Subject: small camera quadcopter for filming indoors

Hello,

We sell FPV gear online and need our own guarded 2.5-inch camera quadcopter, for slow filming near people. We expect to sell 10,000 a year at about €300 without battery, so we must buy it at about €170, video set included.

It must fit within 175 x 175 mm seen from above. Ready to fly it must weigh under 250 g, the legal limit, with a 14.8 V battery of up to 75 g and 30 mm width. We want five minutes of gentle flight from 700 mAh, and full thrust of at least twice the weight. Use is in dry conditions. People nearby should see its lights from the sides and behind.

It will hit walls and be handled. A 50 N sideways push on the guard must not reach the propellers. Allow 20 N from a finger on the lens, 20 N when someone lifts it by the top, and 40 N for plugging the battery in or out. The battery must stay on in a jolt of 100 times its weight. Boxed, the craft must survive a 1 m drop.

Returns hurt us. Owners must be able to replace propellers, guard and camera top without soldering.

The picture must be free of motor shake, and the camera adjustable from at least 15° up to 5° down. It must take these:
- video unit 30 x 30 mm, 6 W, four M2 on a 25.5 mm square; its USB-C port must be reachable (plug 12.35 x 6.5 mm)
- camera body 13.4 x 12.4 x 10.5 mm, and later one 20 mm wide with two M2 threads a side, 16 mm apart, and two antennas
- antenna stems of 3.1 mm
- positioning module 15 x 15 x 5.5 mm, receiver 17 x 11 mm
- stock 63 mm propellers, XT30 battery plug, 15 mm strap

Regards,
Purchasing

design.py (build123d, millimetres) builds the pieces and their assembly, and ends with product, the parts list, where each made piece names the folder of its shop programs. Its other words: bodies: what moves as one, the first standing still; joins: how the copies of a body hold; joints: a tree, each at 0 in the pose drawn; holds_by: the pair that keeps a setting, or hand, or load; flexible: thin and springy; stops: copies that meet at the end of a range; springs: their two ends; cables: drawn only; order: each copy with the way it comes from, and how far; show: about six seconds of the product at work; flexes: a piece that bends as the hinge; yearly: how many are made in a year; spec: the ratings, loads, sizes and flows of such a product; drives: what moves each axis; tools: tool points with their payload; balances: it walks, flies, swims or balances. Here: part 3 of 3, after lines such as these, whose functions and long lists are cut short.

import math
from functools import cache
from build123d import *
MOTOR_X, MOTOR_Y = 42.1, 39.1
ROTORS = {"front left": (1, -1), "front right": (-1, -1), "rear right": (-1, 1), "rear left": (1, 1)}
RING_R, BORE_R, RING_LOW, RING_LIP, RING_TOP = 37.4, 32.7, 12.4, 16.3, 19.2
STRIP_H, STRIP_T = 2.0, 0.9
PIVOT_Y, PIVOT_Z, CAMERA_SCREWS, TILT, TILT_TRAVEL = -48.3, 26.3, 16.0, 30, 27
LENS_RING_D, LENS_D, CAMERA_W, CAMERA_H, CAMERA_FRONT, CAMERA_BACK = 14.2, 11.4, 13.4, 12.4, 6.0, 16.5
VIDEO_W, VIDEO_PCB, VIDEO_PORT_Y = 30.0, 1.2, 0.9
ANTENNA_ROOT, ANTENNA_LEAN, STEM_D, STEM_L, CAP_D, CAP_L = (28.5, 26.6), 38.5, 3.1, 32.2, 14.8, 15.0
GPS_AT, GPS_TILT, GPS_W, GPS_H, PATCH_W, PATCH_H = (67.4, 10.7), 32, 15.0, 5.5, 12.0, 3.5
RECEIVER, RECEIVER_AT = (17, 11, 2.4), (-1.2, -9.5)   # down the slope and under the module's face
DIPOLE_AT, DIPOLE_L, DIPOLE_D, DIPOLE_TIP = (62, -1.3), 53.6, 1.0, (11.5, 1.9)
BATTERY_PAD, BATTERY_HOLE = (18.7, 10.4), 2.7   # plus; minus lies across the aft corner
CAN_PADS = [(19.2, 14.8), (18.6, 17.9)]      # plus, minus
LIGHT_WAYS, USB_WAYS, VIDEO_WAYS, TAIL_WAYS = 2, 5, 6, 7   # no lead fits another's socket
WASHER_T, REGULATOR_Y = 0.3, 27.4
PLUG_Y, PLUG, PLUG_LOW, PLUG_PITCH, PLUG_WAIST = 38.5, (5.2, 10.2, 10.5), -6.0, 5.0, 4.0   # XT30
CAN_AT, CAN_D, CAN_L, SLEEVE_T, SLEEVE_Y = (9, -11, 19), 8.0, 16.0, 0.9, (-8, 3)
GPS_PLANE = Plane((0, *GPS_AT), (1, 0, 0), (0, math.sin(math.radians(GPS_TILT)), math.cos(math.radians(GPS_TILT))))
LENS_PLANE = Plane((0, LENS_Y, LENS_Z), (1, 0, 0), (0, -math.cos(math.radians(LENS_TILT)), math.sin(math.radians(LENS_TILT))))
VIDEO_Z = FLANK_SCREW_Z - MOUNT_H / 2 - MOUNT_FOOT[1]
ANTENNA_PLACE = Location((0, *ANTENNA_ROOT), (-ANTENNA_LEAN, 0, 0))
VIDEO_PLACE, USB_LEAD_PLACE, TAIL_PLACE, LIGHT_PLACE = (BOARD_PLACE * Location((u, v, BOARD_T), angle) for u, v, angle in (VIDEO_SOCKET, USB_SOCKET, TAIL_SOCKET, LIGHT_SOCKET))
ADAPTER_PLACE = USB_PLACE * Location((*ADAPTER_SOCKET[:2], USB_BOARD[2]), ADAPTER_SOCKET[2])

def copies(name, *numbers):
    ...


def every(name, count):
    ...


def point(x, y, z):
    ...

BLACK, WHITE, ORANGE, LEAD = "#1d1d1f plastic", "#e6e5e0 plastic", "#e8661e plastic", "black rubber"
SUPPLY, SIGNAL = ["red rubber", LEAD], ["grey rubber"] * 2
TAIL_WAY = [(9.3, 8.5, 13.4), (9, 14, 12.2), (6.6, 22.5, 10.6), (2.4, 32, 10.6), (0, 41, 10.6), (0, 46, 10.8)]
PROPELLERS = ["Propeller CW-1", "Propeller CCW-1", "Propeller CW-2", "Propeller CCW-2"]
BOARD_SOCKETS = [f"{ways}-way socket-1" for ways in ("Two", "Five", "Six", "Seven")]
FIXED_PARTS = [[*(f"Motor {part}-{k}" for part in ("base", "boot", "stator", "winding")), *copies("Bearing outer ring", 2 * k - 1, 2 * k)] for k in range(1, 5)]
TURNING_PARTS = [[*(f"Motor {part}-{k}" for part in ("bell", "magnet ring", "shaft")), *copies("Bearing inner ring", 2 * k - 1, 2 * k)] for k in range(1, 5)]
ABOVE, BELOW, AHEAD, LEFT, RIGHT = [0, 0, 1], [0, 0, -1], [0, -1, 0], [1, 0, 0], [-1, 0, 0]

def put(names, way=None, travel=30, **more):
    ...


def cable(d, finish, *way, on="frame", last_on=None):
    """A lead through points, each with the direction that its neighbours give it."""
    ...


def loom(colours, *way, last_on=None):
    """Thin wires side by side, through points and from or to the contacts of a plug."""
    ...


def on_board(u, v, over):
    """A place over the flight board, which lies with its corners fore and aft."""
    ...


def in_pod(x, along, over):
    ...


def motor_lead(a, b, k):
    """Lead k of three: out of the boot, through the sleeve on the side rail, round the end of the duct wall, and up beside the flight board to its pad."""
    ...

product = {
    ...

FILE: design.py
    # Battery 14.8 V (16.8 V full), 5 A hovering, 34 A at full throttle, 54 A for the moment in which all four rotors speed up: XT30 and 18 AWG leads to the flight board, with the capacitor across its pads.
    # The motors have no fuse, which would drop the craft. The flight board measures the battery's voltage and, at a shunt, its current: it counts the charge used,
    # takes the throttle back when the plug's 30 A are passed, and a speed controller shuts its bridge when the rotor stalls.
    # Each motor, 13.4 A peak: three 24 AWG leads from its own three-phase bridge; comparators sense the rotor's angle from back-EMF, and it has no brake.
    # 9 V 1 A, step-down on the flight board: video unit, by the six-wire lead; the camera hangs on the video unit's coaxial lead.
    # 5 V 0.5 A, step-down on the flight board or USB, each through its diode: receiver, by the tail lead, and from its pads the positioning module.
    # 3.3 V 0.5 A, linear from 5 V: processor, gyro and log memory.
    # 3.3 V 0.5 A, linear from the 5 V step-down ahead of its diode, so dead on USB alone: the four speed controllers' logic.
    # 5 V 1 A, light regulator on the battery rail, behind a 0.5 A fuse, by the two-wire lead: light strip.
    # Stop: the handset's arming switch or loss of signal shuts all four bridges; pulling the battery plug isolates the craft.
    # Motor, battery and capacitor leads are soldered; the thin leads end in keyed plugs, each with its own number of ways. The video lead has 60 of slack, so that it is plugged in with the canopy held aside.
    "cables": [
        *(motor_lead(a, b, k) for a, b in ROTORS.values() for k in (-1, 0, 1)),
        cable(2.3, "red rubber", (0, PLUG_Y - PLUG_PITCH / 2, 6.4), (3.2, 28.5, 8.6), on_board(*BATTERY_PAD, 0.9)),
        cable(2.3, LEAD, (0, PLUG_Y + PLUG_PITCH / 2, 6.4), (-3, 35.5, 8.2), (-4.6, 28, 8.6), on_board(*BATTERY_PAD[::-1], 0.9)),
        cable(1.0, "red rubber", (CAN_AT[0] + 1.7, CAN_AT[1] + CAN_L, CAN_AT[2]), (10.6, 11, 18), (7.5, 18, 15), (3.8, 22.5, 11.6), on_board(*CAN_PADS[0], 0.2)),
        cable(1.0, LEAD, (CAN_AT[0] - 1.7, CAN_AT[1] + CAN_L, CAN_AT[2]), (8.6, 11, 18.6), (5.8, 17.6, 15.2), (1.6, 23.2, 11.4), on_board(*CAN_PADS[1], 0.2)),
        *loom([LEAD] * VIDEO_WAYS, VIDEO_PLACE, (-1.6, -8, 14.4), (-4, 0, 15), (-5, 11, 15.4), (-5, 14.5, 18.5), (-5, 11, 21.6), (-5, -2, 21.8), (-5, -5.2, 24.8), (-5, -2, 27.8), (-2.5, 10, 27), (0, 17.5, 26.4),
              (0, 20, 28.8), (0, 17.5, VIDEO_Z - 2.7), (0, 14.8, VIDEO_Z - 2.7), last_on="canopy"),
        *loom(["grey rubber", LEAD, *SIGNAL, "red rubber"], USB_LEAD_PLACE, (7.6, -9, 13.6), (4.6, -16, 13.6), (1, -23, 13.4), (0, -29.5, 12), ADAPTER_PLACE),
        *loom(SUPPLY + SIGNAL + [None] * 3, TAIL_PLACE, *TAIL_WAY, in_pod(0, -12, -9), in_pod(0, -6.7, -9)),
        *loom([None] * 4 + SIGNAL + [None], TAIL_PLACE, *TAIL_WAY, in_pod(0, -12, -8.2), in_pod(0, -7.4, -7.7), in_pod(0, -4.8, -GPS_H)),
        *loom(SUPPLY, in_pod(-1, -6.4, RECEIVER_AT[1] + 1), in_pod(-1, -6.1, -7), in_pod(-1, -5.2, -GPS_H)),
        *loom(SUPPLY, LIGHT_PLACE, (4, 11, 16), (2.6, 14, 18.4), (1.4, 17.5, 16.8), (1, REGULATOR_Y - 5.5, 15.5)),
        *loom(SUPPLY, (2.7, REGULATOR_Y + 3.5, 15.2), (2.9, 36.5, 13.8), (0.6, 44, 14), (0, 49, 15), (0, 52.9, RING_LIP - STRIP_H / 2)),
        cable(0.8, LEAD, in_pod(0, -6, RECEIVER_AT[1]), in_pod(0, -2.6, -12.4), (0, *DIPOLE_AT)),
        cable(1.1, LEAD, (0, *ANTENNA_ROOT), (2, 24.8, 23.4), (5.5, 19, 23.4), (7.5, 13.5, 28), (8, 10, VIDEO_Z - VIDEO_PCB), on="canopy"),
        cable(1.3, LEAD, (0, -13, VIDEO_Z + 0.7), (2, -17.5, 36.4), (7.6, -22.5, 37.6), (7.6, -29.5, 36), (2.2, -35.5, 32.2), tuple(LENS_PLANE.from_local_coords((0, 0, -CAMERA_BACK))), on="canopy", last_on="camera"),
    ],
    "order": [
        {"group": "top", "steps": [
            put("Canopy-1"),
            {"group": "video", "steps": [put("Video unit-1"), put(every("Video mount", 2), ABOVE), put(every("Video screw", 4), BELOW)]},
            put("@video", BELOW), put(copies("Flank screw", 1, 2), LEFT), put(copies("Flank screw", 3, 4), RIGHT),
            {"group": "camera", "steps": [put("Camera cradle-1"), put(copies("Insert", 1, 3), LEFT), put(copies("Insert", 2, 4), RIGHT),
                                          put("Lens ring-1", LENS_PLANE.z_dir), put(["Camera-1", "Lens-1"], -LENS_PLANE.z_dir)]},
            put("Hood-1", ABOVE, 40), put("@camera", AHEAD, 40),
            put(copies("Hood screw", 1, 3), LEFT), put(copies("Hood screw", 2, 4), RIGHT),
            put("Antenna mount-1", ABOVE), put("Video antenna-1", Plane(ANTENNA_PLACE).z_dir)]},
        {"group": "guard", "steps": [
            put("Guard-1"), put(every("Waist triangle", 2), ABOVE), put("Light strip-1", BELOW), put("Light regulator-1", BELOW), put(every("Damper", 5), ABOVE),
            *({"group": f"buckle {k}", "steps": [put(f"Latch buckle-{k}"), put(f"Buckle insert-{k}", ABOVE)]} for k in (1, 2)), put("@buckle 1", BELOW), put("@buckle 2", BELOW)]},
        put("Main plate-1"), put(every("Press nut", 4), ABOVE),
        put([*every("Stack screw", 4), *every("Plug screw", 2), *every("Fitting screw", 2)], BELOW),
        put(copies("Nut", 1, 2, 3, 4), ABOVE), put(every("Washer", 2), ABOVE),
        {"group": "adapter", "steps": [put("USB board-1"), put("Five-way socket-2", ABOVE)]},
        put("@adapter", ABOVE), put(every("Thin nut", 2), ABOVE),
        {"group": "plug", "steps": [put("Battery plug-1"), put("Plug plate-1", AHEAD)]},
        put("@plug", ABOVE), put(copies("Nut", 5, 6), ABOVE),
        put(every("Strap anchor", 2), BELOW), put(every("Anchor screw", 4), BELOW),
        *(put([*fixed, *turning], ABOVE) for fixed, turning in zip(FIXED_PARTS, TURNING_PARTS)),
        put(every("Motor screw", 16), BELOW), put(every("Landing pad", 4), BELOW), put(every("Lead sleeve", 4), ABOVE),
        {"group": "board", "steps": [put("Flight board-1"), put(BOARD_SOCKETS, ABOVE), put(every("Grommet", 4), ABOVE)]},
        put("@board", ABOVE),
        {"group": "tail", "steps": [put("Tail pod-1"), put("Positioning module-1", GPS_PLANE.z_dir), put("Receiver-1", -GPS_PLANE.y_dir), put("Receiver antenna-1", GPS_PLANE.y_dir)]},
        put("@tail", ABOVE), put(every("Pod screw", 2), BELOW), put([*every("Five-way plug", 2), "Seven-way plug-1"], ABOVE),
        {"group": "capacitor", "steps": [put("Capacitor holder-1"), put("Capacitor-1", AHEAD)]},
        put("@capacitor", ABOVE), put(every("Lock nut", 4), ABOVE),
        put(every("Post", 2), ABOVE), put(every("Post foot screw", 2), BELOW), put("Nose piece-1", ABOVE),
        put("@guard", ABOVE, 40), put([*every("Guard screw", 2), "Nose screw-1"], BELOW), put(every("Post screw", 2), ABOVE),
        put(["Two-way plug-1", "Six-way plug-1"], ABOVE), put("@top", ABOVE), put(every("Latch screw", 2), ABOVE),
        *(put(name, path=[[0, 0, 9], [20 * a, 0, 0], [0, 0, 50]]) for name, (a, _) in zip(PROPELLERS, ROTORS.values())), put(every("Propeller screw", 8), ABOVE),
        put(every("Grip pad", 2), BELOW), put("Strap-1", in_place="threaded"),
    ],
    "show": [
        {"move": {"camera tilt": TILT_TRAVEL}, "seconds": 1},
        {"move": {"camera tilt": 0}, "seconds": 1},
        {"move": {name: 1800 * a * b for name, (a, b) in ROTORS.items()}, "seconds": 4, "steady": True},
    ],
    "spec": {"size": [159, 153, None], "grams": 179, "volts": 14.8, "mates": [["Flight board-1", "holes 25.5"]],
             # a rotor's full thrust, a knock on a ring, and a finger on the lens
             "loads": [{"on": "Motor base-1", "newtons": 3, "way": ABOVE},
                       {"on": "Guard-1", "newtons": 50, "way": RIGHT, "at": point(MOTOR_X + RING_R, -MOTOR_Y, RING_LIP)},
                       {"on": "Lens ring-1", "newtons": 20, "way": list(-LENS_PLANE.z_dir)}]},
}
